**Hand-over note: visit to an air and space museum's exhibition workshop**

They build, move and repair their own exhibits. They want a full-size launch stack of two small research satellites on a wheeled handling stand, as a working engineering model and not a dummy. They need one a year. It is a premium piece: fidelity and repair come before cost.

**Fit and handling**
- Inside their nose fairing: 0.9 m across, 1.5 m high above the seat.
- The foot fits their launcher adapter: locating groove 304 mm across, clamp lip 334 mm across, its back sloped 15°.
- On its stand it passes a doorway 1.2 m wide and 2.0 m high, weighs at most 190 kg dry, and doesn't tip at 10°.

**Flight duty, to be shown by test**
- 10 g along the axis with 3 g across it.
- The launcher leaves the stack turning at 100 rpm. It must be down to 15 rpm before the satellites part.
- They part at 0.4 m/s or more, even if one firing fails.
- One satellite measures accelerations up to about a hundred-thousandth of gravity on three axes. The museum owns the proof mass, a 40 mm ball of 550 g. Gallery dust must not reach it.
- The other, steadied by its spin, tests a hydrazine thruster: about 3 N at 22 bar, with 5.5 kg of propellant that must not freeze with the shell at −20 °C.
- 16.8 V on board, charged from outside. The solar panels need no cells.

**In the gallery**
- Visitors see into the measuring satellite from one side.
- Staff reach all electronics without parting the satellites.
- Nothing can fire while the stack is on its stand, and staff can make it safe from outside.

**Design reasoning**

**Which satellite goes on top**

I call the measuring satellite Castor and the thruster satellite Pollux. I budget 76 kg for Castor, 30.5 kg for Pollux dry (36 kg fuelled) and 60 kg for the stand, which is 166.5 kg dry.

Pollux goes on top, where its nozzle looks out freely along the axis. The joint wants this too. At 10 g along and 3 g across, a fuelled Pollux pulls with 36 × 98 = 3.5 kN. Its moment, 36 × 29.4 × 0.33 m = 350 N·m, adds a peak worth 2 × 350 / 0.1635 = 4.3 kN. That makes about 8 kN. With Castor on top the same sum gives about 17 kN.

**The joint that must let go**

Separation bolts through a flange would all have to fire. I use a clamp band in two halves with two pyrotechnic bolts, and roll the straps flatter than they sit, so that either bolt alone should free them. Since the foot must have the adapter's 334 mm lip and 15° slope, I repeat that lip at the waist.

Twelve PTFE-coated shoes wedge the lips together. They turn the band through about 260°, or 4.5 rad; the forks at the straps' ends only rest on the lips' rims. So a band tension of 3 kN presses the shoes inward with 4.5 × 3 = 13.5 kN. With friction of 0.1 that clamps with 13.5 / (2 × tan 20.7°) = 18 kN, over twice the load. The 0.8 mm spring-steel strap is weakest across two rivet holes: 3,000 / (13.8 × 0.8) = 272 MPa. Bending it into place adds at most 193,000 × 0.4 / 175 = 441 MPa, so I must order full-hard 301, which yields at about 965 MPa. The bolts are rated at 8 kN.

Four springs push Pollux off, each starting at 56 N and falling to 12 N over 18 mm. Together they give 2.5 J, and against a reduced mass of 24.4 kg that is 0.45 m/s. Their 224 N is less than dry Pollux's 299 N, so it seats under its own weight while the band goes on.

For the spin I hang two weights on cords wound twice round Pollux's belt. With 0.25 kg at 4.37 m, m·r² is 4.8 kg·m² against an estimated 5.8 for the stack. This leaves (5.8 − 4.8) / (5.8 + 4.8), about a tenth of the spin. One weight alone leaves about (5.8 − 2.4) / (5.8 + 2.4), or 41 rpm, so the release must change until either firing frees both.

**A ball that must float**

The ball floats between electrodes, with nothing touching it. Six lapped brass plugs close a spherical cavity with a gap of 0.085 mm. Live electrodes are set back another 0.04 mm, so the ball can only stop on earthed metal. A force ring of 246 mm² at 27.8 V across 0.125 mm pulls with ε·A·V²/2d² = 54 µN. A hundred-thousandth of the ball's weight is also 54 µN, so there is no margin. From the far stop the gap is 0.21 mm and the pull only 19 µN, so the ball lifts off only once the disturbance is below about 3.5 millionths of gravity.

Any offset from the centre of mass reads as acceleration. At 10 rpm, 0.5 mm gives 0.55 mm/s², over five times full scale. So the ball sits at Castor's centre, the batteries hang under the upper deck to bring the centre of mass up to it, and four brass masses trim the rest. Four permalloy strips brake the remaining spin in the earth's field; it must fall below about 2.3 rpm before the ball can lift off its stop, and I have yet to work out how long that takes. A sealed can with a 2 µm breather keeps dust out.

**Shells and decks for one stack**

At one a year I want no press tools or moulds. Flat panels don't lie on a sphere, so Castor is a 26-faced body of 3 mm aluminium: sixteen laser-cut segments, each bent once and welded edge to edge, and two riveted end plates. Pollux is an eight-sided double cone of riveted 2 mm sheet round a 3 mm belt. Thrust cones and tank domes are spun, the rings at seat, foot and waist milled, small parts turned or milled.

The decks are 25 mm sandwiches with 2 mm skins. A Castor deck weighs about 3.9 kg; solid plate of equal stiffness would be 18.5 mm thick and weigh 15.6 kg. Over three decks that adds some 32 kg and breaks the 190 kg limit.

Each of Castor's end plates has 24 stainless rivets of 4 mm. One bears 4 × 3 mm × 290 MPa = 3.5 kN in the sheet; I estimate 1.4 kN on the worst, still to be tested.

**Tank and thruster**

Spin throws the liquid to the tank's equator, so the outlet is there. Thrust drives the liquid a little upward, so the pick-up tube inside ends 40 mm higher. The titanium tank has a 120 mm inside radius and holds 7.2 litres. Its 2 mm wall sees 2.2 × 121 / (2 × 2) = 67 MPa. The domes' flat poles, 30 mm across, add up to 0.75 × 2.2 × (15/2)² = 93 MPa of bending. The sum stays under the 275 MPa yield of grade 2.

With 5.5 litres in, 1.7 litres of nitrogen drive it out, and the pressure falls from 22 to about 5 bar. The 3 N therefore holds only for a full tank. The throat of 1.13 mm² needs 3 / (1.13 × 1.75) = 1.5 MPa in the chamber, which leaves 7 bar for the feed tube and bed.

The valve must lift 5.6 N of pressure and 3.3 N of spring; the coil gives an estimated 16 N. Three 2 mm posts hold the 800 °C chamber off its flange.

The unit stands on insulating sleeves, with blankets round both domes. I estimate a loss of 5 W at −20 °C; the heaters give 13 W. Five brass masses balance Pollux, so that its greatest inertia lies about the thruster's axis.

**The stand**

The centre of mass is about 0.73 m up. Castors under the 410 mm disc would stand at a radius of 165 mm at most, and with their 30 mm trail turned inward the stack would tip at 7°. So I put them at 430 mm, on a cross of 90 × 50 steel tube. The tipping edge is then at least 274 mm out, which gives 20°. The tube's 6 mm wall is one diameter of thread for the castors' M6 screws.

If a hollow floor leaves the stack on two opposite wheels, each takes 83 kg, which is too much for castors rated at 80 kg. So I buy castors rated at 100 kg, with a pedal that locks wheel and swivel. Pushed off between two arms, the stand turns all four pedals out beside its arms, where a toe reaches them.

**Bought parts, wiring and service**

I buy the castors, batteries, radios, recorder, sensors, separation bolts, isolation and fill valves, heaters, connectors and honeycomb. Castor's halves part at two brackets with plugs, reached through panel windows. Only a two-contact plug crosses the waist, and it pulls apart freely. Each satellite has an outside charging socket.

Two switches under Castor's foot, pressed by the seat, keep the firing capacitors dead. Pollux's own separation switch, pressed at the waist, keeps both thruster valves shut. Pulling the red plugs on both belts breaks the firing lines and shorts the bolts.

The order of work is: weld and bolt up the stand; build Castor's halves with their decks, close the seam and fit the panels; pipe and test the propulsion unit on the bench, then build Pollux round it; screw Castor to its seat, lower Pollux and tighten the band. One of Castor's upper sloping openings and the upright window below it stay uncovered. The instrument's outer tube unscrews and leaves through that window, and the sleeve over the boards follows into its room.

**Check against the brief**

- Fairing: missed until the whip antennas can be stowed. Without them the stack fits, 775 mm across and 1,351 mm above the seat. The whips aren't drawn: they must fold against the shells until the fairing is off, and what holds and frees them has to be worked out before release.
- Adapter: met, same 334 mm lip at 15°, and a 303.7 mm spigot for the 304 mm groove.
- Doorway: met, 1,060 mm wide with two opposite pedals turned outward, and 1,805 mm high.
- Mass: met, 166.5 kg, of which the stand's 60 kg is an estimate.
- Tipping: met, 20° with the castors at their worst.
- 10 g with 3 g: to be tested.
- Spin: about 10 rpm worked out, to be tested; missed if one weight's firing fails.
- Parting: 0.45 m/s worked out; release by one bolt to be tested.
- Accelerometer: at its rating with nothing to spare, so the servo boards need a charge pump of more than 29 V. It can't float on the ground, so only its electronics can be tested there.
- Dust: met down to the breather's 2 µm; smaller particles call for a finer breather.
- Thrust and freezing: to be tested.
- 16.8 V and outside charging: met, by 16.8 V batteries and a socket on each satellite.
- View: met, through a 232 × 132 mm window and the sloping opening above it.
- Access: the panel windows lead to the electronics; reaching each box by hand is to be tried.
- Firing safety: met by the circuit, to be proved on the bench.
- Cost: not costed.

A weak spot remains. The chamber is plain 316 steel, so its life at 800 °C is open. Its creep and nitriding must be calculated before release, and a nickel alloy chosen if they rule 316 out.

design.py (build123d, millimetres) builds the pieces and their assembly, and ends with product, the parts list, where each made piece names the folder of its shop programs. Its other words: bodies: what moves as one, the first standing still; joins: how the copies of a body hold; joints: a tree, each at 0 in the pose drawn; stops: copies that meet at the end of a range; followers: pushed along until they touch; springs: their two ends; cables: drawn only; order: each copy with the way it comes from, and how far; show: about six seconds of the product at work; yearly: how many are made in a year; spec: the ratings, loads, sizes and flows of such a product; drives: what moves each axis; tools: tool points with their payload. Part 1 of 5:

FILE: design.py
from math import atan2, cos, degrees, hypot, radians, sin, sqrt, tan

from build123d import *


# Screws: coarse pitch and clearance hole; sheet: inside radius of every bend
# Cut edges are deburred by hand, and threads that the propellant doesn't wet are set with locking compound; neither is drawn
PITCH = {2.5: 0.45, 3: 0.5, 4: 0.7, 5: 0.8, 6: 1, 8: 1.25, 12: 1.75}
CLEAR = {2.5: 2.9, 3: 3.4, 4: 4.5, 5: 5.5, 6: 6.6, 8: 9, 12: 13.5}
BEND_R = 4
SHEET_T = 3
LAMINATE_T = 1
HALF_SIDE = tan(radians(22.5))  # half an octagon's side, for each mm of apothem

# Stand
ARM_TURN, ARM_REACH, ARM_W, ARM_H, ARM_CORNER = 31, 470, 90, 50, 9
ARM_WALL = 6  # one diameter of thread for the castors' screws
ARM_Z = 110
ARM_TOP = ARM_Z + ARM_H
SWIVEL_R, SWIVEL_TRAIL, WHEEL_D, WHEEL_W, PEDAL_REACH = 430, 30, 80, 30, 100
SWIVEL_HEADINGS = (-120, 180, 40, 120)
SWIVEL_HOLES = [(x, y) for x in (-30, 30) for y in (-25, 25)]
LUG_FROM, LUG_TO, LUG_W, LUG_H, LUG_BOLT_R = 120, 282, 30, 20, 255
SLEEVE_D, SLEEVE_WALL = 20, 3
DISC_D, DISC_T, POST_PLATE_D, POST_PLATE_T = 410, 15, 316, 12
DISC_Z = ARM_TOP + LUG_H
POST_Z = DISC_Z + DISC_T + POST_PLATE_T
POST_D, POST_R, POST_L, POSTS = 22, 143, 202, 6
SEAT_Z, SEAT_H, SEAT_D, SEAT_BORE = POST_Z + POST_L, 45, 316, 250
SEAT_GROOVE_R, SEAT_GROOVE_H, SEAT_SINK_D, SEAT_SINK_H = 146, 4, 15, 15
HOLD_DOWN_R, HOLD_DOWN_TURN, HOLD_DOWN_SINK, HOLD_DOWN_L, HOLD_LUG_W = 137, 45, 9, 50, 24  # four M8 screws hold the stack on its seat
TREAD_T, TREAD_W = 2, 80

# Interface rings, band and pushers
NECK_R, LIP_R, LIP_TIP, LIP_ANGLE = 160, 167, 2.5, 15
RING_BORE_R, STEP_R, STEP_H, STEP_PLAY = 152, 149, 3, 0.3
BASE_RING_H, TOP_RING_H, RING_FLANGE_T, RING_FLANGE_R, RING_SCREW_R = 27, 31, 8, 98, 140
FOOT_FLANGE_T, FOOT_BORE_R = 6, 126
BAND_R, BAND_H, STRAP_T = 175.5, 20, 0.8
STRAP_BORE_R = BAND_R - STRAP_T
STRAP_FROM, STRAP_SPRING = 12, 100  # degrees: where a strap begins, and how far it springs open
SHOE_ARC, SHOE_MOUTH_R, SHOE_ROOT_R = 19, 162.5, 168.5
SHOE_ANGLES = [37.5 + 21 * i for i in range(6)]  # well away from the split, where a shoe would lock on the lips
BAND_BOLT_R, BAND_GAP, TRUNNION_D, TRUNNION_FLATS, TRUNNION_L = 182, 24, 12, 10, 28
TRUNNION_AT = (BAND_BOLT_R, (BAND_GAP + TRUNNION_FLATS) / 2)
FORK_TO, FORK_EAR_R, FORK_SLOT, FORK_FLOOR = 24, 9, 13, 175
FORK_RIVETS = [(angle, z) for angle in (15, 21) for z in (-5.5, 5.5)]
BAND_TURN, BAND_LEAD_R, BAND_LEAD_Z, LEAD_BUSH_D = -74, 118, 16, 5  # the firing leads' way
PYRO_D, PYRO_STUD, DESPIN_BOLT_L = 10, 5, 8
BAND_BREAK, BOLT_COLLAR_L, LOCK_NUT_H = 2, 1.5, 2.5  # a band bolt breaks beside the middle of the gap, which leaves 5 of thread to draw the band tight
LOCK_SLEEVE_H = 5  # brings the lock nut out from between the fork's ears
PUSHER_R, PUSHER_STROKE, PUSHER_THREAD = 118, 18, 24
PUSH_SPRING = dict(wire=1.6, outer=18, active_coils=6, free_length=41, fitted_length=18)  # 4 x 56 N: dry Pollux's weight seats it, and it leaves at 0.45 m/s
PUSHER_ANGLES, SWITCH_ANGLES = (45, 135, 225, 315), (90, 270)
SWITCH_THREAD, SWITCH_D, SWITCH_LEAD_D, LAUNCHER_SWITCH_R = 12, 18, 10, 136
WAIST_SWITCH_ANGLE, WAIST_PLUG_ANGLE, WAIST_PLUG_L = 0, 180, 46  # Pollux's own switch, and the contacts that tell it of the launcher's release

# Castor's shell, measured from its centre
C_FLAT, C_HALF, C_RISE, C_LEAN, C_SEAM = 352, 136, 202, 39, 45
C_END = C_HALF + C_RISE
C_Z = SEAT_Z + SEAT_H + BASE_RING_H + C_END
C_SLOPE_L = C_RISE / cos(radians(C_LEAN))
SLOPE_WINDOW = [(-113, 16), (113, 16), (55, 231), (-55, 231)]
WINDOW_W, WINDOW_H, WINDOW_Z, WINDOW_R = 232, 132, -44, 18
PANEL_T = 3
SLOPE_PANEL = [(-137, 3), (137, 3), (75, 245), (-75, 245)]
SLOPE_LAMINATE = [(23, 9), (120, 9), (57, 243), (23, 243)]
SLOPE_SCREWS = [(0, 10)] + [(s * u, v) for u, v in ((128, 10), (98, 124), (66, 236)) for s in (-1, 1)]
SLOPE_REFLECTOR, REFLECTOR_SCREWS = (0, 128), [(u, v) for u in (-18, 18) for v in (-20, 20)]
SLOPE_LEADS, SLOPE_SOCKET = [(-40, 80), (40, 80)], (0, 80)
SLOPE_HOLES = [(s * u, v) for u, v in [(71, 8)] + [(136 - v / 4, v) for v in range(32, 208, 25)] for s in (-1, 1)]
UPRIGHT_PANEL_W, UPRIGHT_PANEL_H, UPRIGHT_PANEL_Z = 278, 168, -49
UPRIGHT_SCREWS = [(u, v) for u in (-129, 0, 129) for v in (-77, 77)]
TERMINAL_AT, TERMINAL_HOLE_U = (-114, 60), 6
UPRIGHT_LEAD = (TERMINAL_AT[0] + TERMINAL_HOLE_U, TERMINAL_AT[1])
UPRIGHT_SOCKET, PANEL_LEAD_D = (-72, 45), 4
PANEL_SOCKET_H, PANEL_PLUG_H, PANEL_TAB_U, PANEL_TAB_H = 9, 16, 9, 4
WINDOW_HOLES = [(u, v) for u in (-128, 128) for v in (-12, 105)]
BELT_HOLES = {"service": [(-121, 79), (126, 79)], "left": [(-62, 90), (122, 78), (0, 108), (0, 68)]}
SERVICE_HOLES = [(-126, 119), (72, 119)]
SEAM_SCREWS = [(u, C_SEAM + 6) for u in (-114, -38, 38, 114)]
SEAM_WASHER, BELT_WASHER = dict(size=(10, 14, 0.8), reach=10, screw=4), dict(size=(7, 12, 0.5), reach=8.5, screw=3)
SEAM_STRIP_L, SEAM_STRIP_Z, SEAM_STRIP_T = 260, (31, 60), 5
SEAM_PLAY, SEAM_LEAD_IN, SEAM_LEAD_ANGLE = 0.2, 3, 30
BRACKET_SCREWS = [(u, 119) for u in (-128, -47, 47, 128)]
BELT_Z, BELT_REFLECTOR_U = 88, 102
END_RIVETS = [(u, 252) for u in (-52, 0, 52)]
END_RIVET_D = 4  # stainless: each bears 3.5 kN in the sheet, and the worst carries 1.4 at 10 g along and 3 g across the axis
SERVICE_W, SERVICE_H, SERVICE_Z, SERVICE_DEPTH = 90, 58, 94, 12
SERVICE_SCREWS = [(-61, 119), (61, 119)]
SERVICE_SOCKETS = {"DB25": (6, 89), "DA15": (0, 110)}
SERVICE_PLUG, ARM_PLUG_HOLE = (-33, 104), 8.5
SUN_PLATE = (42, 38, 3)
SUN_PLATE_SCREWS = [(u, v) for u in (-16, 16) for v in (-13, 13)]
C_SUN_PLATE, EARTH_SENSOR_AT = (-80, 84), (-84, BELT_Z)
EARTH_SENSOR_SCREWS = [(-14, 0), (14, 0)]
REFLECTOR_THREAD, REFLECTOR_APERTURE, PRISM_D, PORT_HOLE = 40, 34, 35.5, 14.5
BELT_KINDS = ["service", "right", "right", "left", "right", "left", "sensor", "left"]
CLIP_D, CLIP_H = 14, 7
WHIP_SOCKET, WHIP_FACES, WHIP_FLOOR = (28, 30, 15), (1, 2, 5, 6), 4
WHIP_U, WHIP_Z, COAX_HOLE_D, ANTENNA_THREAD, ANTENNA_STUD = 13, 8, 6, 8, 8

# Castor's cones, decks and units
CONE_T, CONE_FOOT_R, CONE_MOUTH_R, CONE_RIM_R, CONE_HOLE_D = 3, 88, 148, 180, 60
CONE_SCREW_R, CONE_FOOT_SCREW_R = 172, 62
DECK_Z, DECK_T, DECK_SKIN_T, DECK_FLAT, INSERT_D = 138, 25, 2, 308, 12
CONE_H = C_END - SHEET_T - DECK_Z - DECK_T
CONE_LEAN = degrees(atan2(CONE_MOUTH_R - CONE_FOOT_R, CONE_H - CONE_T))
CONE_SLOT = (128, 56, 28)  # along the wall, length, width
DIPLEXER_V, DIPLEXER_SCREWS = 102, [(0, -44), (0, 44)]
DAMPER, DAMPER_R = (480, 4, 2), (130, 180)
RADIO_JACK, RADIO_JACK_H = (0, 30), 9
BRACKET_BOLTS = [(-45, -296), (45, -296)]
WIDE_UNIT = dict(size=(150, 130, 125), r=217, ribs=52, bolts=[(x, y) for x in (-45, 45) for y in (-73, 73)])
BATTERY = dict(WIDE_UNIT, r=195)  # hung under the main deck, to bring the centre of mass up to the ball
SLIM_UNIT = dict(size=(90, 108, 125), r=214, bolts=[(x, y) for x in (-25, 25) for y in (-62, 62)])
BOX = dict(size=(130, 90, 40), r=230, bolts=[(x, y) for x in (-72, 72) for y in (-24, 24)])
BOX_WALL, LID_T, EAR_T, BOARD_T, BOARD_Z = 4, 3, 4, 1.6, 8
LID_SCREWS = [(x, y) for x in (-60, 60) for y in (-40, 40)]
BOARD_SIZE, BOARD_SCREWS = (104, 70), [(x, y) for x in (-47, 47) for y in (-30, 30)]
POWER_SOCKETS = {"Battery": (-30, 25), "Array": (-30, -25), "Bus": (30, 25), "12 V": (30, -25), "Off": (0, -27)}
DRIVER_COLUMNS = (-30, -9, 12, 31)
DRIVER_SOCKETS = {"Bus": (-32, 26), "Heaters": (-19, 27), "Interlocks": (-2, 27), "Commands": (24, 27), **{name: (x, -28) for name, x in zip(("Bolt 1", "Bolt 2", "Valve", "Isolation valve"), DRIVER_COLUMNS)}}
LID_SOCKETS = {"Box lid": {"DA15": (0, 0)}, "Driver lid": {"DB25": (4, 8), "DE9": (-20, -14)}}  # the firing lines have a shell of their own
SEAM_FACES, SEAM_BRACKET_R, SEAM_BRACKET = (3, 5), 256, (140, 80, 26)  # width, height and foot
SEAM_SOCKETS, SEAM_BRACKET_BOLTS = {"DC37": (-24, 72), "3W3": (42, 72)}, [(-45, -236), (45, -236)]
JUNCTION_AT, JUNCTION_BOLTS = Rot(0, 0, 80) * Pos(0, -165), [(-42, 0), (42, 0)]
TRUNK_D, TRUNK_H, TRUNK_RUN = 8, 13, [(-20, -166), (-70, -320)]  # two bundles side by side over the main deck
CABLE_POST_D, CABLE_POST_H, CABLE_POST_FOOT_D, CABLE_POSTS = 10, 16, 17, [(-14, -255), (58, -255)]
EARTH_STRIP, EARTH_STRIP_AT = (42, 12, 6), (28, -250)
TRIM_D, TRIM_H, TRIM_SPOTS = 47, 52, {"main": [(283, 318), (283, 272)], "lower": [(283, 225), (283, 274)]}  # radius and angle
# D-subminiature shells to IEC 60807: flange length, screw pitch, shell length
D_SUB = {"DE9": (30.8, 25, 16.3), "DA15": (39.2, 33.3, 24.7), "3W3": (39.2, 33.3, 24.7), "DB25": (53, 47, 38.4), "DC37": (69.3, 63.5, 54.8)}
JACK_POST_H, PLUG_EAR_Z, PLUG_H, SOCKET_BACK = 6, 9, 22, 6

# Accelerometer, measured from the ball's centre; Z runs along the housing
BALL_D, BALL_GAP, ELECTRODE_SET_BACK = 40, 0.085, 0.04  # the ball stops on earthed metal, and never touches a live electrode
CAVITY_R = BALL_D / 2 + BALL_GAP
FACE_R = {"sensing": CAVITY_R + ELECTRODE_SET_BACK, "guard": CAVITY_R, "force": CAVITY_R + ELECTRODE_SET_BACK}
CAGE, CAGE_BORE, PLUG_FLANGE_D, PLUG_FLANGE_T, PLUG_SCREW_R = 60, 41, 59, 3, 24.5
PLUG_WAYS = [((0, 0, 0), 105), ((180, 0, 0), 75), ((0, 90, 0), 45), ((0, -90, 0), 105), ((-90, 0, 0), 75), ((90, 0, 0), 15)]
CAGE_BOLTS, CAGE_FEET, DOWEL_D, DOWEL_L = [(25, 25), (-25, -25)], [(-25, 25), (25, -25)], 4, 6
INSULATOR_Z, POCKET_Z, POCKET_D, GLUE_LINE, LAP_STOCK = 21.8, 25.5, 24, 0.05, 0.1
PIN_D, PIN_HOLE_D, PIN_Z, LEAD_D = 0.6, 0.65, 21.5, 2
RECESS_Z = 20.6  # floor of the tool's run-out in the middle of a sensing electrode
ELECTRODES = {"sensing": (3, 8, 23.6), "guard": (9, 12, 23), "force": (13, 22, 22.4)}  # bore, outside, back
LEADS = {"sensing": (0, 0), "guard": (-5.25, 0), "force": (7.75, 0)}
CAN_D, CAN_BORE, CAN_THREAD, CAN_BACK, CAN_FRONT = 100, 92, 95, -50, 335
BREATHER_THREAD = 12
BULKHEAD_Z, COLLAR_Z, COLLAR_L, SPIGOT_L = 40, 62, 42, 12
SERVO_D, SERVO_SCREW_R, SERVO_STEP, SERVO_PLUG, SERVO_BUS = 84, 36, 20, (-24, 0), (24, 0)
OUTLET_Z, OUTLET_THREAD, OUTLET_SPOT_D, OUTLET_STUD, OUTLET_PLUG_H = 93, 12, 18, 8, 36
TUBE_Z, TUBE_SPIGOT_L, BOARD_SLEEVE_BORE = 200, 7, 88  # the cap stands 9 from the seam strip, so the tube comes off in place
DOWEL_Z = 72
HANGER_Z, HANGER_T, HANGER_W, HANGER_EAR_U, HANGER_SCREW_U = (-20, DOWEL_Z), 20, 138, 80, 62

# Pollux: apothems of the wide and the narrow faces at belt, top and foot
P_FOOT_Z = C_Z + C_END + TOP_RING_H + BASE_RING_H
WAIST_Z = P_FOOT_Z - BASE_RING_H
P_BELT = {"wide": 305, "narrow": 317}
P_END = {"upper": {"wide": 115, "narrow": 121}, "lower": {"wide": 177, "narrow": 181}}
P_RISE = {"upper": 231, "lower": 282}
P_BELT_H = 55
P_BELT_Z = P_FOOT_Z + P_RISE["lower"]
FACE_T, FLANGE_W, FLANGE_FROM, FLANGE_SHORT, LAP = 2, 18, 35, 29, 2
STRIP_TO, STRIP_LEG, TAB_L = 29, 13, 20
SKIN_RIVET_D, RIVET_STEP, RIVET_EDGE = 2, 17, 9
BELT_SCREWS = {"wide": (-128, -64, 0, 64, 128), "narrow": (-94, -31, 31, 94)}
BELT_SCREW_EDGE, BELT_HOLE_D = 5, 4
P_BELT_HOLES = {7: [(-17, -11), (17, -11), (36, -17)], 0: [(99, -11)]}
DOUBLER_RIVETS = [(u, 41) for u in (-64, -47.5, -31)]
BELT_PAD, BELT_PAD_U = (10, 14, 2), 106
P_PANEL_T = 3
P_PANEL = [(-133, 0), (133, 0), (50, 288), (-50, 288)]
P_LAMINATE = [(-110, 21), (110, 21), (42, 273), (-42, 273)]
P_PANEL_FROM = {"upper": 12, "lower": 16}
P_PANEL_SCREWS = {"strip": [(u, 7) for u in (-123, -41, 41, 123)], "face": [(s * u, v) for u, v in ((98, 98), (72, 189)) for s in (-1, 1)], "tab": [(u, 278) for u in (-44, 0, 44)]}
P_WINDOW = [(-95, 30), (95, 30), (36, 245), (-36, 245)]
P_PANEL_LEAD, P_PANEL_SOCKET = (40, 118), (40, 95)
SPARE_HOLES = {"upper": [(0, 52), (0, 205), (0, 234), (-76, 96), (-58, 165), (-34, 265)], "lower": [(0, 55)]}
WEDGE_TO, ANTENNA_SCREWS = 288, [(0, 256), (0, 272)]
ANTENNA_LEAD, ANTENNA_Z = (0, 264), -13
ANTENNA_FOOT = dict(start=240, width=24, above=22, screws=[(0, -8), (0, -19), (0, -30)])
COVER_WEDGE = dict(start=272, width=56, above=0, screws=[(-21, -9), (0, -9), (21, -9)])
P_SUN_PLATE, P_SLIT_U, P_ARM_PLUG, WEIGHT_U, HOOK_U = -56, 57, (-55, -3), -60, 20
WEIGHT, WEIGHT_EYE = (44, 22, 16), (-17, 8)
HOOK, HOOK_THROAT, HORN_L, HORN_ANGLE, HOOK_SCREWS = (18, 6, 8), 3, 8, 15, [(-4, 0), (4, 0)]
CORD_D, CORD_V, CORD_LEAD, CORD_TURNS, CORD_L = 0.6, 15.6, 1.4, 2, 4050  # the despin cords lie side by side between the belt's fittings and a row of washers
GUIDE_D, GUIDE_L = 3, 8
GUIDES = [(u, CORD_V - (CORD_D + GUIDE_D) / 2) for u in (-100, 100)]
P_SOCKET_R = 72
CLINCH = {3: (4.2, 6.3, 1.5), 4: (5.4, 7.9, 2)}  # self-clinching nuts: shank, body, height

# Pollux's deck and propulsion unit
P_DECK_FLAT, P_POST_D, P_POST_R = {"wide": 280, "narrow": 290}, 14, 168
P_DECK_TOP = P_BELT_Z + 3
P_DECK_Z = P_DECK_TOP - DECK_T
CLEAT_U, CLEAT_V, CLEAT_W, CLEAT_T, CLEAT_BOLT_R = 124, -10, 16, 5, 264
P_PLATE_FACES, P_PLATE_R, P_PLATE, P_PLATE_BOLTS, SPACER_L = (1, 5), 245, (104, 46), [(-44, 0), (44, 0)], 40
P_PLATE_SOCKETS = {"belt": ("DA15", -22), "firing": ("DE9", 0), "cone": ("DA15", 22)}
BALANCE_D, BALANCE_H = 34, 36
BALANCE_ABOVE, BALANCE_BELOW = [(163, 249), (249, 317)], [(254, 108), (254, 141), (236, 299)]  # radius and angle, on the deck and under it
TANK_R, TANK_T, GIRTH_D, GIRTH_H, TANK_BOLT_R = 120, 2, 284, 18, 135
WELD_LATITUDE, LIP_FILLET = 9, 3  # degrees: each dome is butt-welded to a lip of its own thickness, 10 clear of the ring's face
STANDOFF_D, STANDOFF_L, THERMAL_WASHER_T, BLANKET_T, BLANKET_LATITUDE = 14, 12, 4, 3, 6
TANK_Z = P_DECK_TOP + STANDOFF_L + GIRTH_H / 2
TANK_PORTS = {"outlet": -22.5, "transducer": -35, "drain": 145, "gas": 170}
PIPE_D, PIPE_BEND, PIPE_RISER_R, PIPE_CROSS_Z = 6, 15, 204, 1650
FILL_RISER_R, FILL_R, FILL_THREAD, FILL_FLATS, FILL_STUD, ISOLATOR_L = 176, 86, 12, 17, 33, 44
SHELF_W, SHELF_T, SHELF_H, SHELF_GROOVE, SHELF_PLAY, SHELF_BOLTS = 26, 5, 19, 4, 1.5, [(-40, 0), (40, 0)]
DRIP_SEAL_W, DRIP_SEAL_T, DRIP_SEAL_GRIP = 40, 2, 0.5
TANK_TUBE_D, TANK_TUBE_FROM, TANK_TUBE_KNEE, PICK_UP_END = 5, 124, 92, (109, 40)
FITTING_L, FITTING_SOCKET, PORT_D, PORT_DEPTH, PORT_R = 16, 10, 8, 8, 141.5
PORT_SEAL, PORT_GROOVE = (8, 1.5), (12, 1.2)
THRUSTER_Z, THRUSTER_PLATE_T, THRUSTER_BOLT_R = 1732, 4, 24
THRUSTER_POST_D, THRUSTER_STUD_L, THRUSTER_POST_TURN = 10, 10, 22.5
VALVE_L, VALVE_D, VALVE_BORE, POLE_Z, VALVE_SEAT_Z, VALVE_LIFT = 48, 14, 10, -28, -2, 0.6
VALVE_SPRING = dict(wire=0.6, outer=5, active_coils=6, free_length=11.1, fitted_length=9.6)
SEAT_LAND_R, SEAT_LAND_H, VALVE_THREAD_Z = 2.5, 0.4, VALVE_SEAT_Z - 1.6
VALVE_BOSS, VALVE_FLATS, COIL_D, COIL_Z, FILTER_Z = 12, 20, 32, (-38, -20), -36
HOT_FLANGE_T, HOT_POST_D, HOT_POST_R, HOT_POST_L, INJECTOR_R, INJECTOR_T = 5, 2, 11, 27, 14, 3
INJECTOR_Z = HOT_FLANGE_T + HOT_POST_L
FEED_D, FEED_BORE, FEED_SOCKET = 1.6, 0.4, 1.7  # its pressure drop keeps the chamber from chugging
FEED_BEND, FEED_LOOP, BRAZE_DEPTH = 3.2, 13, 3
BRAZE_Z = HOT_FLANGE_T - BRAZE_DEPTH
BED_D, BED_L, THROAT_D, NOZZLE_D, CHAMBER_L = 12, 14, 1.2, 7.6, 32


# ---------------------------------------------------------------- frames and common features


def side(k):
    """Turns what faces -Y to face k of the eight; face 0 is the front right one, and they count anticlockwise."""
    return Rot(0, 0, 22.5 + 45 * k)


def wall(apothem, z, lean=0):
    """The outer surface of a face that looks toward -Y: x runs across it, y up it, z out of it."""
    return Plane((0, -apothem, z), x_dir=(1, 0, 0), z_dir=(0, -cos(radians(lean)), sin(radians(lean))))


def rim(r, angle):
    """The plane that touches a cylinder of radius r at that angle; y runs up it."""
    return Plane(Rot(0, 0, angle + 90) * wall(r, 0).location)


def polar(r, angle):
    return r * cos(radians(angle)), r * sin(radians(angle))


def circle_of(r, count, start=0):
    return [polar(r, start + 360 * i / count) for i in range(count)]


def moved(points, du=0, dv=0):
    return [(u + du, v + dv) for u, v in points]


def on_side(k, points, r=0):
    """Points of face k's sector, r out from the axis, as seen from above."""
    return [tuple((side(k) * Pos(x, y - r)).position)[:2] for x, y in points]


def spaced(first, last, step):
    """Evenly spaced values from first to last, about step apart."""
    count = round(abs(last - first) / step)
    return [first + (last - first) * i / count for i in range(count + 1)]


def trapezoid(half_0, v0, half_1, v1):
    return [(-half_0, v0), (half_0, v0), (half_1, v1), (-half_1, v1)]


def sheet(plane, outline, thickness, corner=0, mode=Mode.ADD):
    """Extrudes an outline from plane downward."""
    with BuildSketch(plane) as sketch:
        Polygon(*outline, align=None)
        if corner:
            fillet(sketch.vertices(), corner)
    extrude(sketch.sketch, amount=thickness, dir=-plane.z_dir, mode=mode)


def window(plane, outline, depth, corner):
    sheet(plane, outline, depth, corner, Mode.SUBTRACT)


def rectangle(width, height, u=0, v=0):
    return moved(trapezoid(width / 2, -height / 2, width / 2, height / 2), u, v)


def bend(plane, half, angle, thickness):
    """Adds the bend that starts on plane's x axis and turns the sheet down by angle; gives the plane of the leg beyond it."""
    with BuildSketch(Plane(plane.origin, x_dir=plane.x_dir, z_dir=plane.y_dir)) as section:
        Rectangle(2 * half, thickness, align=(Align.CENTER, Align.MIN))
    axis = Axis(plane.origin - plane.z_dir * (BEND_R + thickness), -plane.x_dir)
    revolve(section.sketch, axis, angle)
    return Plane(plane.location * Pos(0, 0, -BEND_R - thickness) * Rot(-angle, 0, 0) * Pos(0, 0, BEND_R + thickness))


def set_back(angle, thickness):
    """From a bend's outer corner to where its radius begins."""
    return (BEND_R + thickness) * tan(radians(angle / 2))


def holes(plane, points, d, depth):
    with BuildSketch(plane) as sketch:
        with Locations(*points):
            Circle(d / 2)
    extrude(sketch.sketch, amount=depth, dir=-plane.z_dir, mode=Mode.SUBTRACT)


def tapped(plane, points, d, depth):
    """Blind tapped holes: the thread, and the core hole three pitches deeper."""
    holes(plane, points, d, depth)
    holes(plane, points, d - PITCH[d], depth + 3 * PITCH[d])


def countersunk(plane, points, d, depth):
    """Holes for ISO 10642 screws."""
    with Locations(plane):
        with Locations(*points):
            CounterSinkHole(CLEAR[d] / 2, 1.12 * d, depth, counter_sink_angle=90)


def turned(*profile, mode=Mode.ADD):
    """Revolves a half section of (radius, z) points about Z."""
    with BuildSketch(Plane.XZ) as section:
        Polygon(*profile, align=None)
    revolve(section.sketch, Axis.Z, mode=mode)


def sector(r0, r1, start, end, height):
    """A part of a ring between two angles, with z = 0 in its middle."""
    with BuildSketch(Plane(Rot(0, 0, start) * Plane.XZ.location)) as section:
        with Locations((r0, 0)):
            Rectangle(r1 - r0, height, align=(Align.MIN, Align.CENTER))
    revolve(section.sketch, Axis.Z, end - start)


def stud(d, pitch, shoulder, tip):
    """Half section of an outside thread, from the shoulder over the relief to the chamfered tip."""
    way, root = (1 if tip > shoulder else -1), d / 2 - 0.75 * pitch
    relief = shoulder + way * max(2 * pitch, 1.5)
    return [(root, shoulder), (root, relief), (d / 2, relief), (d / 2, tip - way * 0.75 * pitch), (root, tip)]


def level(z):
    return Plane.XY.offset(z)


def under(z):
    """The plane at z, seen from below; x stays, y turns over."""
    return Plane((0, 0, z), x_dir=(1, 0, 0), z_dir=(0, 0, -1))


def barrel(d, z0, z1, at=(0, 0)):
    with BuildSketch(level(z0)) as sketch:
        with Locations(at):
            Circle(d / 2)
    extrude(sketch.sketch, amount=z1 - z0)


UPRIGHT, SLOPE = wall(C_FLAT, 0), wall(C_FLAT, C_HALF, C_LEAN)
FLIP = Rot(0, 180, 0)  # turns an upper piece into the lower one of the same face


# ---------------------------------------------------------------- stand


def arm(x0, x1, ends):
    """Rectangular tube along X, drilled for a swivel and a lug at each of ends."""
    with BuildPart() as part:
        with BuildSketch(Plane.YZ.offset(x0)):
            RectangleRounded(ARM_W, ARM_H, ARM_CORNER)
            RectangleRounded(ARM_W - 2 * ARM_WALL, ARM_H - 2 * ARM_WALL, ARM_CORNER - ARM_WALL, mode=Mode.SUBTRACT)
        extrude(amount=x1 - x0)
        for way in ends:
            holes(level(ARM_H / 2), [(way * LUG_BOLT_R, 0)], CLEAR[12], ARM_H)
            holes(under(-ARM_H / 2), [(way * LUG_BOLT_R, 0)], SLEEVE_D + 0.2, ARM_WALL)
            holes(under(-ARM_H / 2), moved(SWIVEL_HOLES, way * SWIVEL_R), 6, ARM_WALL)
    return part.part


def make_long_arm():
    return arm(-ARM_REACH, ARM_REACH, (-1, 1))


def make_short_arm():
    return arm(ARM_W / 2, ARM_REACH, (1,))


def make_crush_sleeve():
    """Welded into an arm, so that the lug's bolt doesn't squash the tube."""
    with BuildPart() as part:
        barrel(SLEEVE_D, 0, ARM_H - ARM_WALL)
        holes(under(0), [(0, 0)], SLEEVE_D - 2 * SLEEVE_WALL, ARM_H)
    return part.part


def make_arm_cap():
    with BuildPart() as part:
        Cylinder(ARM_W / 2, ARM_H)
        split(bisect_by=Plane.YZ)
    return part.part


def make_tread():
    """Rubber mat with a field of diamond-shaped openings, notched round the lug."""
    start, notch = DISC_D / 2 - 20, LUG_W / 2 + 2
    with BuildPart() as part:
        with BuildSketch():
            with Locations((start, 0)):
                Rectangle(ARM_REACH - start, TREAD_W, align=(Align.MIN, Align.CENTER))
                Rectangle(LUG_TO + 2 - start, 2 * notch, align=(Align.MIN, Align.CENTER), mode=Mode.SUBTRACT)
            with Locations((ARM_REACH, 0)):
                Circle(TREAD_W / 2)
            with Locations((390, 0)):
                with GridLocations(20, 18, 10, 4):
                    Rectangle(8, 8, rotation=45, mode=Mode.SUBTRACT)
        extrude(amount=TREAD_T)
    return part.part


def make_lug():
    with BuildPart() as part:
        sheet(level(LUG_H), rectangle(LUG_TO - LUG_FROM, LUG_W, (LUG_FROM + LUG_TO) / 2), LUG_H)
        holes(level(LUG_H), [(LUG_BOLT_R, 0)], CLEAR[12], LUG_H)
    return part.part


def make_disc():
    with BuildPart() as part:
        barrel(DISC_D, 0, DISC_T)
        holes(level(DISC_T), circle_of(POST_R, POSTS), 12, DISC_T)
    return part.part


def make_post_plate():
    with BuildPart() as part:
        barrel(POST_PLATE_D, 0, POST_PLATE_T)
        holes(level(POST_PLATE_T), circle_of(POST_R, POSTS), CLEAR[12], POST_PLATE_T)
    return part.part


def post(d, length, screw, stud_d=0, stud_l=0):
    """A round post, tapped at the top, with a stud or a second tapped hole below."""
    with BuildPart() as part:
        foot = stud(stud_d, PITCH[stud_d], 0, -stud_l)[::-1] if stud_d else []
        turned((0, -stud_l), *foot, (d / 2 - 0.5, 0), (d / 2, 0.5), (d / 2, length - 0.5), (d / 2 - 0.5, length), (0, length))
        tapped(level(length), [(0, 0)], screw, 2.5 * screw)
        if not stud_d:
            tapped(under(0), [(0, 0)], screw, 2.5 * screw)
    return part.part


def make_stand_post():
    return post(POST_D, POST_L, 8, 12, 26)


def hold_downs(turn=0):
    return circle_of(HOLD_DOWN_R, 4, HOLD_DOWN_TURN + turn)


def make_seat_ring():
    floor = SEAT_H - SEAT_GROOVE_H
    with BuildPart() as part:
        turned((SEAT_BORE / 2, 0), (SEAT_D / 2, 0), (SEAT_D / 2, SEAT_H), (RING_BORE_R + 0.5, SEAT_H), (RING_BORE_R, SEAT_H - 0.5), (RING_BORE_R, floor), (SEAT_GROOVE_R, floor), (SEAT_GROOVE_R, SEAT_H), (SEAT_BORE / 2, SEAT_H))
        holes(level(SEAT_H), circle_of(POST_R, POSTS) + hold_downs(-ARM_TURN), CLEAR[8], SEAT_H)
        holes(level(SEAT_H), circle_of(POST_R, POSTS), SEAT_SINK_D, SEAT_SINK_H)
        holes(level(HOLD_DOWN_SINK), hold_downs(-ARM_TURN), SEAT_SINK_D, HOLD_DOWN_SINK)
    return part.part


def make_swivel_plate():
    with BuildPart() as part:
        sheet(level(ARM_Z), rectangle(77, 67), 4, 6)
        barrel(50, ARM_Z - 10, ARM_Z - 4)
        holes(level(ARM_Z), SWIVEL_HOLES, CLEAR[6], 4)
        turned((0, ARM_Z - 10), (6, ARM_Z - 10), (6, ARM_Z - 17), (10, ARM_Z - 17), (10, ARM_Z - 20), (0, ARM_Z - 20))
    return part.part


def make_swivel_fork():
    top, hub = ARM_Z - 10.05, WHEEL_D / 2
    with BuildPart() as part:
        barrel(58, top - 6.9, top)
        with BuildSketch(Plane.XZ.offset(-WHEEL_W / 2 - 5)):
            Polygon((-20, top - 6), (SWIVEL_TRAIL - 12, hub - 6), (SWIVEL_TRAIL + 12, hub), (SWIVEL_TRAIL + 6, hub + 34), (20, top - 6), align=None)
            with Locations((SWIVEL_TRAIL, hub)):
                Circle(13.5)
        extrude(amount=3)
        mirror(about=Plane.XZ)
        with Locations((SWIVEL_TRAIL, 0, hub)):
            Cylinder(6, WHEEL_W + 16, rotation=(90, 0, 0))
        sheet(level(WHEEL_D + 6), rectangle(PEDAL_REACH, WHEEL_W + 10, PEDAL_REACH / 2), 3, 6)  # the pedal locks wheel and swivel; drawn free
        holes(level(top), [(0, 0)], 12.1, 7)
    return part.part


def make_wheel():
    r, half = WHEEL_D / 2, WHEEL_W / 2
    with BuildPart() as part:
        turned((6.05, -half - 1.9), (11, -half - 1.9), (14, -half + 5), (r - 14, -half + 5), (r - 11, -half), (r, -half), (r, half), (r - 11, half), (r - 14, half - 5), (14, half - 5), (11, half + 1.9), (6.05, half + 1.9))
        fillet(part.edges().filter_by(GeomType.CIRCLE).filter_by(lambda e: e.radius > r - 1), 5)
    return part.part


# ---------------------------------------------------------------- interface rings, clamp band and pushers


def lip(r):
    """Thickness of a ring's lip at radius r."""
    return LIP_TIP + (LIP_R - r) * tan(radians(LIP_ANGLE))


def ring_outside(height):
    return [(LIP_R, 0), (LIP_R, LIP_TIP), (NECK_R, lip(NECK_R)), (NECK_R, height)]


def ring_flange(height):
    return [(RING_FLANGE_R, height), (RING_FLANGE_R, height - RING_FLANGE_T)]


def ring_step():
    """The spigot under a ring's parting face, which takes the shear."""
    step = RING_BORE_R - STEP_PLAY / 2
    return [(STEP_R - 1, -STEP_H), (step - 0.5, -STEP_H), (step, 0.5 - STEP_H), (step, 0)]


C_RING_H = BASE_RING_H - FOOT_FLANGE_T
LAUNCHER_SWITCH_HOLES = circle_of(LAUNCHER_SWITCH_R, 2)
TOP_SWITCH_HOLES = [polar(PUSHER_R, a) for a in (*SWITCH_ANGLES, WAIST_PLUG_ANGLE)]
WAIST_SWITCH_HOLES = [polar(PUSHER_R, a) for a in (WAIST_SWITCH_ANGLE, WAIST_PLUG_ANGLE)]


def make_base_ring():
    """The ring under Castor; z = 0 is its parting face. Its lip takes the launcher's band, and its four lugs the stand's screws."""
    with BuildPart() as part:
        turned(*ring_outside(C_RING_H), (FOOT_BORE_R, C_RING_H), (FOOT_BORE_R, 0), (STEP_R - 1, 0), *ring_step())
        with BuildSketch() as pockets:
            Circle(STEP_R - 1)
            for turn in (0, 90):
                Rectangle(2 * LIP_R, HOLD_LUG_W, rotation=HOLD_DOWN_TURN + turn, mode=Mode.SUBTRACT)
            fillet([v for v in pockets.vertices() if hypot(v.X, v.Y) > FOOT_BORE_R], 8.5)
        extrude(amount=C_RING_H - RING_FLANGE_T, mode=Mode.SUBTRACT)
        holes(level(C_RING_H), circle_of(RING_SCREW_R, 8, 22.5), 6, RING_FLANGE_T)
        holes(level(C_RING_H), hold_downs(), 8, C_RING_H)
        holes(level(C_RING_H), LAUNCHER_SWITCH_HOLES, SWITCH_THREAD, RING_FLANGE_T)
    return part.part


def whip_frames():
    """Where the whip sockets stand, in the lower end plate's coordinates: the origin on a screw, y outward."""
    return [side(k).inverse() * Pos(0, -CONE_SCREW_R) * Rot(0, 0, 180) for k in WHIP_FACES]


def coax_holes():
    return [tuple((frame * Pos(WHIP_U, 0)).position)[:2] for frame in whip_frames()]


WHIP_FROM = NECK_R + 0.5 - CONE_SCREW_R


def make_foot_flange():
    """Lies between end plate and base ring, and leads the stack's moment from the ring's screws out to the thrust cone's."""
    width, length, _ = WHIP_SOCKET
    with BuildPart() as part:
        turned((FOOT_BORE_R, 0), (CONE_RIM_R, 0), (CONE_RIM_R, FOOT_FLANGE_T), (FOOT_BORE_R, FOOT_FLANGE_T))
        holes(level(FOOT_FLANGE_T), circle_of(RING_SCREW_R, 8, 22.5), CLEAR[6], FOOT_FLANGE_T)
        holes(level(FOOT_FLANGE_T), circle_of(CONE_SCREW_R, 16), CLEAR[4], FOOT_FLANGE_T)
        holes(level(FOOT_FLANGE_T), LAUNCHER_SWITCH_HOLES, LEAD_BUSH_D, FOOT_FLANGE_T)
        for frame in whip_frames():
            window(Plane(frame).offset(FOOT_FLANGE_T), rectangle(width + 0.6, length, WHIP_U / 2, length / 2 + WHIP_FROM - 0.3), FOOT_FLANGE_T, 2)
    return part.part


def make_waist_ring():
    """The ring under Pollux; z = 0 is its parting face, and the pushers bear on its flange."""
    with BuildPart() as part:
        turned(*ring_outside(BASE_RING_H), *ring_flange(BASE_RING_H), (STEP_R - 1, BASE_RING_H - RING_FLANGE_T), *ring_step())
        holes(level(BASE_RING_H), circle_of(RING_SCREW_R, 8, 22.5), 6, RING_FLANGE_T)
        holes(level(BASE_RING_H), WAIST_SWITCH_HOLES, SWITCH_THREAD, RING_FLANGE_T)
    return part.part


def lead_outlets():
    """Where the firing leads leave the top ring's neck."""
    return [Plane(Rot(0, 0, way - BAND_TURN) * wall(NECK_R, BAND_LEAD_Z).location) for way in (-90, 90)]


def make_top_ring():
    """Castor's upper ring, drawn with its parting face down; it carries pushers, separation switches and the waist plug."""
    with BuildPart() as part:
        turned(*ring_outside(TOP_RING_H), *ring_flange(TOP_RING_H), (RING_BORE_R, TOP_RING_H - RING_FLANGE_T), (RING_BORE_R, 0.5), (RING_BORE_R + 0.5, 0))
        holes(level(TOP_RING_H), circle_of(RING_SCREW_R, 8, 22.5), 6, RING_FLANGE_T)
        holes(level(TOP_RING_H), [polar(PUSHER_R, a) for a in PUSHER_ANGLES], PUSHER_THREAD, RING_FLANGE_T)
        holes(level(TOP_RING_H), TOP_SWITCH_HOLES, SWITCH_THREAD, RING_FLANGE_T)
        holes(level(TOP_RING_H), circle_of(BAND_LEAD_R, 2, -BAND_TURN), LEAD_BUSH_D, RING_FLANGE_T)
        for neck in lead_outlets():
            holes(neck, [(0, 0)], LEAD_BUSH_D, NECK_R - RING_BORE_R + 1)
    return part.part


def make_bush(d, bore, length):
    """Keeps a cable from chafing in a hole."""
    with BuildPart() as part:
        turned((bore / 2, 0), (d / 2 - 0.05, 0), (d / 2 - 0.05, -length), (bore / 2, -length))
    return part.part


def strap_rivets():
    """Angle, height and diameter of the rivets in a strap."""
    return [(end, z, 3) for angle, z in FORK_RIVETS for end in (angle, 180 - angle)] + [(angle, 0, 2) for angle in SHOE_ANGLES]


def make_half_band():
    """A spring strap on the +Y side of the split. It is rolled flatter than it sits, so that the band springs off when either bolt breaks."""
    with BuildPart() as part:
        sector(STRAP_BORE_R, BAND_R, STRAP_FROM, 180 - STRAP_FROM, BAND_H)
        for angle, z, d in strap_rivets():
            holes(rim(BAND_R, angle), [(0, z)], d + 0.1, 2 * STRAP_T)
    return part.part


def make_band_fork():
    """Ends a strap. Its heel bears on the rims of the lips, with no groove to catch on them; its ears carry a trunnion."""
    x, y = TRUNNION_AT
    with BuildPart() as part:
        with BuildSketch() as outline:
            Circle(STRAP_BORE_R)
            Polygon((x / 2, y - FORK_EAR_R), (x, y - FORK_EAR_R), polar(2 * x, FORK_TO), polar(x / 2, FORK_TO), align=None, mode=Mode.INTERSECT)
            with Locations(TRUNNION_AT):
                Circle(FORK_EAR_R)
                Rectangle(x - LIP_R, 2 * FORK_EAR_R, align=(Align.MAX, Align.CENTER))
            Circle(LIP_R, mode=Mode.SUBTRACT)
            fillet(outline.vertices().sort_by_distance((STRAP_BORE_R, y + FORK_EAR_R))[0], 3.5)
        extrude(amount=BAND_H / 2, both=True)
        window(level(FORK_SLOT / 2), rectangle(4 * FORK_EAR_R, 4 * FORK_EAR_R, FORK_FLOOR + 2 * FORK_EAR_R, y), FORK_SLOT, 0)
        holes(level(BAND_H / 2), [TRUNNION_AT], TRUNNION_D, BAND_H)
        for angle, z in FORK_RIVETS:
            holes(rim(STRAP_BORE_R, angle), [(0, z)], 3.1, BAND_R - LIP_R)
    return part.part


def make_trunnion():
    """Swivels in a fork, so that the bolt is only pulled; a draw tool grips its two ends to close the band."""
    r, half = TRUNNION_D / 2 - 0.03, BAND_H / 2
    end = [(r, half - 0.5), (r - 0.5, half), (3, half), (3, TRUNNION_L / 2 - 0.5), (2.5, TRUNNION_L / 2), (0, TRUNNION_L / 2)]
    with BuildPart() as part:
        turned(*end, *[(x, -z) for x, z in end[::-1]])
        with Locations(*[(0, way * (TRUNNION_FLATS / 2 + 1)) for way in (-1, 1)]):
            Box(TRUNNION_D, 2, FORK_SLOT - 1, mode=Mode.SUBTRACT)
        holes(wall(r, 0), [(0, 0)], CLEAR[PYRO_STUD], TRUNNION_D)
    return part.part


def make_shoe():
    """Its groove of 30 degrees wedges the two lips together; coated with PTFE, it slides off them. One rivet leaves the strap free to flex."""
    mouth, half = SHOE_MOUTH_R, BAND_H / 2
    with BuildPart() as part:
        turned((mouth, half), (STRAP_BORE_R, half), (STRAP_BORE_R, -half), (mouth, -half), (mouth, -lip(mouth)), (SHOE_ROOT_R, -lip(SHOE_ROOT_R)), (SHOE_ROOT_R, lip(SHOE_ROOT_R)), (mouth, lip(mouth)))
        with Locations((BAND_R, 0)):
            Box(BAND_R, 2 * STRAP_BORE_R * sin(radians(SHOE_ARC / 2)), 2 * BAND_H, mode=Mode.INTERSECT)
        holes(rim(STRAP_BORE_R, 0), [(0, 0)], 2.1, BAND_R - SHOE_ROOT_R)
    return part.part


BOLT_BODY = (BAND_GAP / 2 - BAND_BREAK, TRUNNION_FLATS + 6)
BOLT_END = (BOLT_COLLAR_L, BAND_GAP / 2 + BAND_BREAK - BOLT_COLLAR_L + TRUNNION_FLATS + 6)


def make_pyro_half(body_l, stud_l):
    """One end of a double-ended separation bolt, which breaks at z = 0."""
    with BuildPart() as part:
        with BuildSketch():
            RegularPolygon(PYRO_D / 2, 6, rotation=30)
        extrude(amount=body_l)
        barrel(PYRO_STUD, body_l, body_l + stud_l)
    return part.part


CUP_SHOULDER = PUSH_SPRING["fitted_length"] + 3 + PUSHER_STROKE
CUP_H = CUP_SHOULDER + 8
PLUNGER_L = TOP_RING_H + BASE_RING_H - RING_FLANGE_T - PUSH_SPRING["fitted_length"]


def make_pusher_cup():
    with BuildPart() as part:
        turned((9.5, 0.5), *stud(PUSHER_THREAD, 1, RING_FLANGE_T, 0.5)[::-1], (14, RING_FLANGE_T), (14, CUP_H - 1), (13, CUP_H), (5, CUP_H), (5, CUP_SHOULDER), (9.5, CUP_SHOULDER))
        holes(level(CUP_H), [(-9.5, 0), (9.5, 0)], 3, 4)  # for a pin spanner
    return part.part


def make_plunger():
    with BuildPart() as part:
        turned((0, -6), (6.4, -6), (6.9, -5.5), (6.9, 0), (9.3, 0), (9.3, 3), (4.96, 3), (4.96, PLUNGER_L - 1), (4, PLUNGER_L), (0, PLUNGER_L))
    return part.part


def coil_spring(wire, outer, fitted_length, **_):
    with BuildPart() as part:
        turned((outer / 2 - wire, 0), (outer / 2, 0), (outer / 2, fitted_length), (outer / 2 - wire, fitted_length))
    return part.part


def make_pusher_spring():
    return coil_spring(**PUSH_SPRING)


SWITCH_TRAVEL = 3

# Where a switch's body and its pressed plunger end, from the back of the flange that carries it
WAIST_SWITCH = dict(body=TOP_RING_H + BASE_RING_H - 2 * RING_FLANGE_T, tip=TOP_RING_H + BASE_RING_H - RING_FLANGE_T)
LAUNCHER_SWITCH = dict(body=C_RING_H - 4, tip=C_RING_H)


def flange_stud():
    """Half section of what is screwed into a ring's flange, up to its shoulder."""
    return [(0, 0), (SWITCH_THREAD / 2, 0), (SWITCH_THREAD / 2, RING_FLANGE_T), (SWITCH_D / 2, RING_FLANGE_T)]


def make_switch(body, **_):
    with BuildPart() as part:
        turned(*flange_stud(), (SWITCH_D / 2, body), (0, body))
        holes(level(body), [(0, 0)], 5.1, 14)
    return part.part


def make_switch_plunger(body, tip):
    """The ring across the parting face holds it in by its travel."""
    with BuildPart() as part:
        barrel(5, body - 12, tip)
    return part.part


def make_waist_plug():
    """Its nose clocks Pollux as it is lowered, and pulls out freely. The sprung contacts in its tip aren't drawn"""
    shoulder = WAIST_PLUG_L - 8
    with BuildPart() as part:
        turned(*flange_stud(), (SWITCH_D / 2, shoulder), (4.5, shoulder), (4.5, WAIST_PLUG_L - 1.5), (3, WAIST_PLUG_L), (0, WAIST_PLUG_L))
    return part.part


def make_waist_socket():
    floor = TOP_RING_H + BASE_RING_H - WAIST_PLUG_L
    with BuildPart() as part:
        turned(*flange_stud(), (SWITCH_D / 2, floor + 6), (8, floor + 6), (5, floor + 3), (5, floor), (0, floor))
    return part.part


# ---------------------------------------------------------------- Castor's shell


def c_half_width(v):
    """Half the width of a sloping face's inside, v up from the corner: neighbours meet there and are welded."""
    return (C_FLAT - v * sin(radians(C_LEAN)) - SHEET_T * cos(radians(C_LEAN))) * HALF_SIDE - 0.02


def segment(foot):
    """One eighth of a half shell: upright from foot, then sloping, with the opening and holes of a solar panel."""
    back = set_back(C_LEAN, SHEET_T)
    half = (C_FLAT - SHEET_T) * HALF_SIDE - 0.02
    sheet(UPRIGHT, [(-half, foot), (half, foot), (half, C_HALF - 10), (c_half_width(back), C_HALF - back), (-c_half_width(back), C_HALF - back), (-half, C_HALF - 10)], SHEET_T)
    bend(wall(C_FLAT, C_HALF - back), c_half_width(back), C_LEAN, SHEET_T)
    sheet(SLOPE, trapezoid(c_half_width(back), back, c_half_width(C_SLOPE_L), C_SLOPE_L), SHEET_T)
    window(SLOPE, SLOPE_WINDOW, SHEET_T, 15)
    holes(SLOPE, SLOPE_SCREWS, 3, SHEET_T)
    holes(SLOPE, END_RIVETS, END_RIVET_D + 0.1, SHEET_T)


def belt_reflector(kind):
    return (-BELT_REFLECTOR_U if kind == "left" else BELT_REFLECTOR_U), BELT_Z


def upper_segment(kind):
    with BuildPart() as part:
        segment(C_SEAM)
        holes(UPRIGHT, SEAM_SCREWS, CLEAR[4], SHEET_T)
        holes(UPRIGHT, [belt_reflector(kind)], REFLECTOR_THREAD + 0.4, SHEET_T)
        countersunk(UPRIGHT, SERVICE_SCREWS if kind == "service" else BRACKET_SCREWS, 3, SHEET_T)
        if kind in BELT_HOLES:
            holes(UPRIGHT, BELT_HOLES[kind], 3.5, SHEET_T)
        if kind == "service":
            holes(UPRIGHT, SERVICE_HOLES, 5, SHEET_T)
            holes(SLOPE, SLOPE_HOLES, 2, SHEET_T)
            window(UPRIGHT, rectangle(SERVICE_W, SERVICE_H, 0, SERVICE_Z), SHEET_T, 10)
            holes(UPRIGHT, moved(SUN_PLATE_SCREWS, *C_SUN_PLATE), 2.5, SHEET_T)
            holes(UPRIGHT, [C_SUN_PLATE], 8, SHEET_T)
        else:
            holes(UPRIGHT, [(0, BELT_Z)], PORT_HOLE, SHEET_T)
        if kind == "sensor":
            holes(UPRIGHT, moved(EARTH_SENSOR_SCREWS, *EARTH_SENSOR_AT), CLEAR[3], SHEET_T)
            holes(UPRIGHT, [EARTH_SENSOR_AT], 8, SHEET_T)
    return part.part


def make_left_segment():
    return upper_segment("left")


def make_right_segment():
    return upper_segment("right")


def make_service_segment():
    return upper_segment("service")


def make_sensor_segment():
    return upper_segment("sensor")


def make_lower_segment():
    """Drawn slope upward, like the upper segments."""
    with BuildPart() as part:
        segment(-C_SEAM)
        window(UPRIGHT, rectangle(WINDOW_W, WINDOW_H, 0, -WINDOW_Z), SHEET_T, WINDOW_R)
        holes(UPRIGHT, moved(UPRIGHT_SCREWS, 0, -UPRIGHT_PANEL_Z), 3, SHEET_T)
        holes(UPRIGHT, WINDOW_HOLES, 4, SHEET_T)
        countersunk(UPRIGHT, BRACKET_SCREWS, 3, SHEET_T)
    return part.part


def make_seam_strip():
    """Welded inside a lower segment. The upper half is welded up while clamped round these strips, and so takes their shape;
    its screw holes are then drilled through both, and the tongues are milled clear of it, with a lead-in."""
    foot, top = SEAM_STRIP_Z
    slope = top - SEAM_LEAD_IN / tan(radians(SEAM_LEAD_ANGLE))
    with BuildPart() as part:
        sheet(level(0), trapezoid(SEAM_STRIP_L / 2, foot, SEAM_STRIP_L / 2, top), SEAM_STRIP_T, 2)
        with BuildSketch(Plane.YZ):
            Polygon((C_SEAM - 1, 0), (C_SEAM - 1, -SEAM_PLAY), (slope, -SEAM_PLAY), (top, -SEAM_PLAY - SEAM_LEAD_IN), (top, 0), align=None)
        extrude(amount=SEAM_STRIP_L / 2, both=True, mode=Mode.SUBTRACT)
        holes(level(0), SEAM_SCREWS, 4, SEAM_STRIP_T)
    return part.part


def seam_washer(size, reach, screw):
    """A rectangular washer that reaches over a seam, along -y."""
    width, length, thickness = size
    with BuildPart() as part:
        sheet(level(thickness), rectangle(width, length, 0, length / 2 - reach), thickness, 1)
        holes(level(thickness), [(0, 0)], screw + 0.3, thickness)
    return part.part


def make_seam_washer():
    return seam_washer(**SEAM_WASHER)


def make_belt_washer():
    return seam_washer(**BELT_WASHER)


def octagon(wide, narrow):
    """Corners of an octagon whose wide flats are faces 1, 3, 5 and 7."""
    a, b = wide, sqrt(2) * narrow - wide
    return [tuple((side(1) * Rot(0, 0, 90 * i) * Pos(x, -a)).position)[:2] for i in range(4) for x in (-b, b)]


def tab(k, apothem, z, half, angle):
    """A tab of an end plate on face k, bent down to lie under the face."""
    start = Plane(side(k) * Pos(0, -apothem, z) * Rot(0, 0, 180))
    sheet(bend(start, half, angle, SHEET_T), trapezoid(half, 0, half, TAB_L), SHEET_T)


def make_end_plate():
    """Closes Castor at top and bottom; z = 0 is its outside."""
    angle = 90 - C_LEAN
    flat = C_FLAT - C_RISE * tan(radians(C_LEAN)) - SHEET_T / cos(radians(C_LEAN)) - set_back(angle, SHEET_T)
    with BuildPart() as part:
        sheet(level(0), octagon(flat, flat), SHEET_T)
        for k in range(8):
            tab(k, flat, 0, 60, angle)
            holes(Plane(Pos(0, 0, -C_END) * side(k) * SLOPE.location), END_RIVETS, END_RIVET_D + 0.1, 2 * SHEET_T)
        holes(level(0), circle_of(CONE_SCREW_R, 16), CLEAR[4], SHEET_T)
        holes(level(0), circle_of(RING_SCREW_R, 8, 22.5), CLEAR[6], SHEET_T)
        holes(level(0), TOP_SWITCH_HOLES + circle_of(BAND_LEAD_R, 2, BAND_TURN), SWITCH_LEAD_D, SHEET_T)
        holes(level(0), LAUNCHER_SWITCH_HOLES, LEAD_BUSH_D, SHEET_T)
        holes(level(0), [(0, 0)], REFLECTOR_THREAD + 0.4, SHEET_T)
        holes(level(0), coax_holes(), COAX_HOLE_D, SHEET_T)  # in the upper plate they vent the shell
    return part.part


def make_sloping_panel():
    with BuildPart() as part:
        sheet(level(PANEL_T), SLOPE_PANEL, PANEL_T, 2)
        holes(level(PANEL_T), SLOPE_SCREWS, CLEAR[3], PANEL_T)
        holes(level(PANEL_T), [SLOPE_REFLECTOR], REFLECTOR_THREAD + 0.4, PANEL_T)
        holes(level(PANEL_T), moved(REFLECTOR_SCREWS, *SLOPE_REFLECTOR), CLEAR[2.5], PANEL_T)
        holes(level(PANEL_T), SLOPE_LEADS, PANEL_LEAD_D, PANEL_T)
    return part.part


def make_sloping_laminate():
    """Carries the solar cells in flight; the exhibit has none."""
    with BuildPart() as part:
        sheet(level(LAMINATE_T), SLOPE_LAMINATE, LAMINATE_T, 1)
        holes(level(LAMINATE_T), SLOPE_LEADS[1:], 2, LAMINATE_T)
    return part.part


def make_upright_panel():
    with BuildPart() as part:
        sheet(level(PANEL_T), rectangle(UPRIGHT_PANEL_W, UPRIGHT_PANEL_H), PANEL_T, 2)
        holes(level(PANEL_T), UPRIGHT_SCREWS, CLEAR[3], PANEL_T)
        holes(level(PANEL_T), [UPRIGHT_LEAD], PANEL_LEAD_D, PANEL_T)
    return part.part


def make_upright_laminate():
    """Notched for the terminal, and open in the middle."""
    with BuildPart() as part:
        sheet(level(LAMINATE_T), [(-120, -68), (120, -68), (120, 67), (-97, 67), (-97, 44), (-120, 44)], LAMINATE_T, 1)
        holes(level(LAMINATE_T), [(0, -2)], 18, LAMINATE_T)
    return part.part


def make_terminal():
    """A panel's lead comes up between its two rows of tabs."""
    with BuildPart() as part:
        sheet(level(2), rectangle(24, 22), 2, 1)
        holes(level(2), [(TERMINAL_HOLE_U, 0)], 3.5, 2)
        with Locations(*[(u, v, 2) for u in (-6, 0, 6) for v in (-5, 5)]):
            Box(3, 6, 2)
    return part.part


def make_panel_socket():
    """Bonded behind a solar panel, whose leads are soldered to its two tabs."""
    with BuildPart() as part:
        sheet(level(2), rectangle(24, 10), 2, 1)
        sheet(level(PANEL_SOCKET_H), rectangle(12, 8), PANEL_SOCKET_H - 2)
        window(level(PANEL_SOCKET_H), rectangle(9, 5), 6, 0)
        for way in (-1, 1):
            sheet(level(PANEL_TAB_H), rectangle(3, 4, way * PANEL_TAB_U), PANEL_TAB_H - 2)
    return part.part


def make_panel_plug():
    """Its loop of harness lets it out through the window, to be plugged before the panel is screwed on. Its latch isn't drawn"""
    with BuildPart() as part:
        sheet(level(PANEL_SOCKET_H), rectangle(9, 5), 6)
        sheet(level(PANEL_PLUG_H), rectangle(11, 7), PANEL_PLUG_H - PANEL_SOCKET_H, 1)
    return part.part


def antenna_bore(face, depth):
    """The thread of an antenna base, and the room for its cable behind it."""
    core = ANTENNA_THREAD / 2 - 0.5
    holes(face, [(0, 0)], ANTENNA_THREAD, ANTENNA_STUD + 2)
    holes(face, [(0, 0)], 2 * core, depth)
    with Locations(face.offset(-depth)):
        Cone(0, core, core / tan(radians(59)), align=(Align.CENTER, Align.CENTER, Align.MAX), mode=Mode.SUBTRACT)


WHIP_FACE = Plane((WHIP_U, WHIP_FROM + WHIP_SOCKET[1], WHIP_Z), x_dir=(1, 0, 0), z_dir=(0, 1, 0))
WHIP_BORE_L, FOOT_BORE_L = 22, 14.5


def make_whip_socket():
    """One of the thrust cone's screws holds it in a notch of the foot flange. Its whip points outward, away from the launcher's band"""
    width, length, height = WHIP_SOCKET
    with BuildPart() as part:
        sheet(level(height), rectangle(width, length, WHIP_U / 2, length / 2 + WHIP_FROM), height, 2)
        holes(level(height), [(0, 0)], 8, height - WHIP_FLOOR)
        holes(level(height), [(0, 0)], CLEAR[4], height)
        antenna_bore(WHIP_FACE, WHIP_BORE_L)
        holes(level(WHIP_Z), [(WHIP_U, 0)], COAX_HOLE_D, WHIP_Z)
    return part.part


def make_antenna_base():
    """A coaxial feed-through: the whip screws into its centre pin, which PTFE keeps off the earthed body."""
    with BuildPart() as part:
        with BuildSketch():
            RegularPolygon(5, 6, major_radius=False)
        extrude(amount=3)
        barrel(ANTENNA_THREAD, -ANTENNA_STUD, 0)
        barrel(7, 3, 7)
        holes(level(7), [(0, 0)], 3, 6)
    return part.part


def make_cover_clip():
    """A button, bonded to a panel's border. It takes a protective cover"""
    with BuildPart() as part:
        turned((0, 0), (4.5, 0), (4.5, 3), (CLIP_D / 2, 3), (CLIP_D / 2, CLIP_H - 1), (CLIP_D / 2 - 1, CLIP_H), (0, CLIP_H))
        holes(level(CLIP_H), [(0, 0)], 5, CLIP_H)
    return part.part
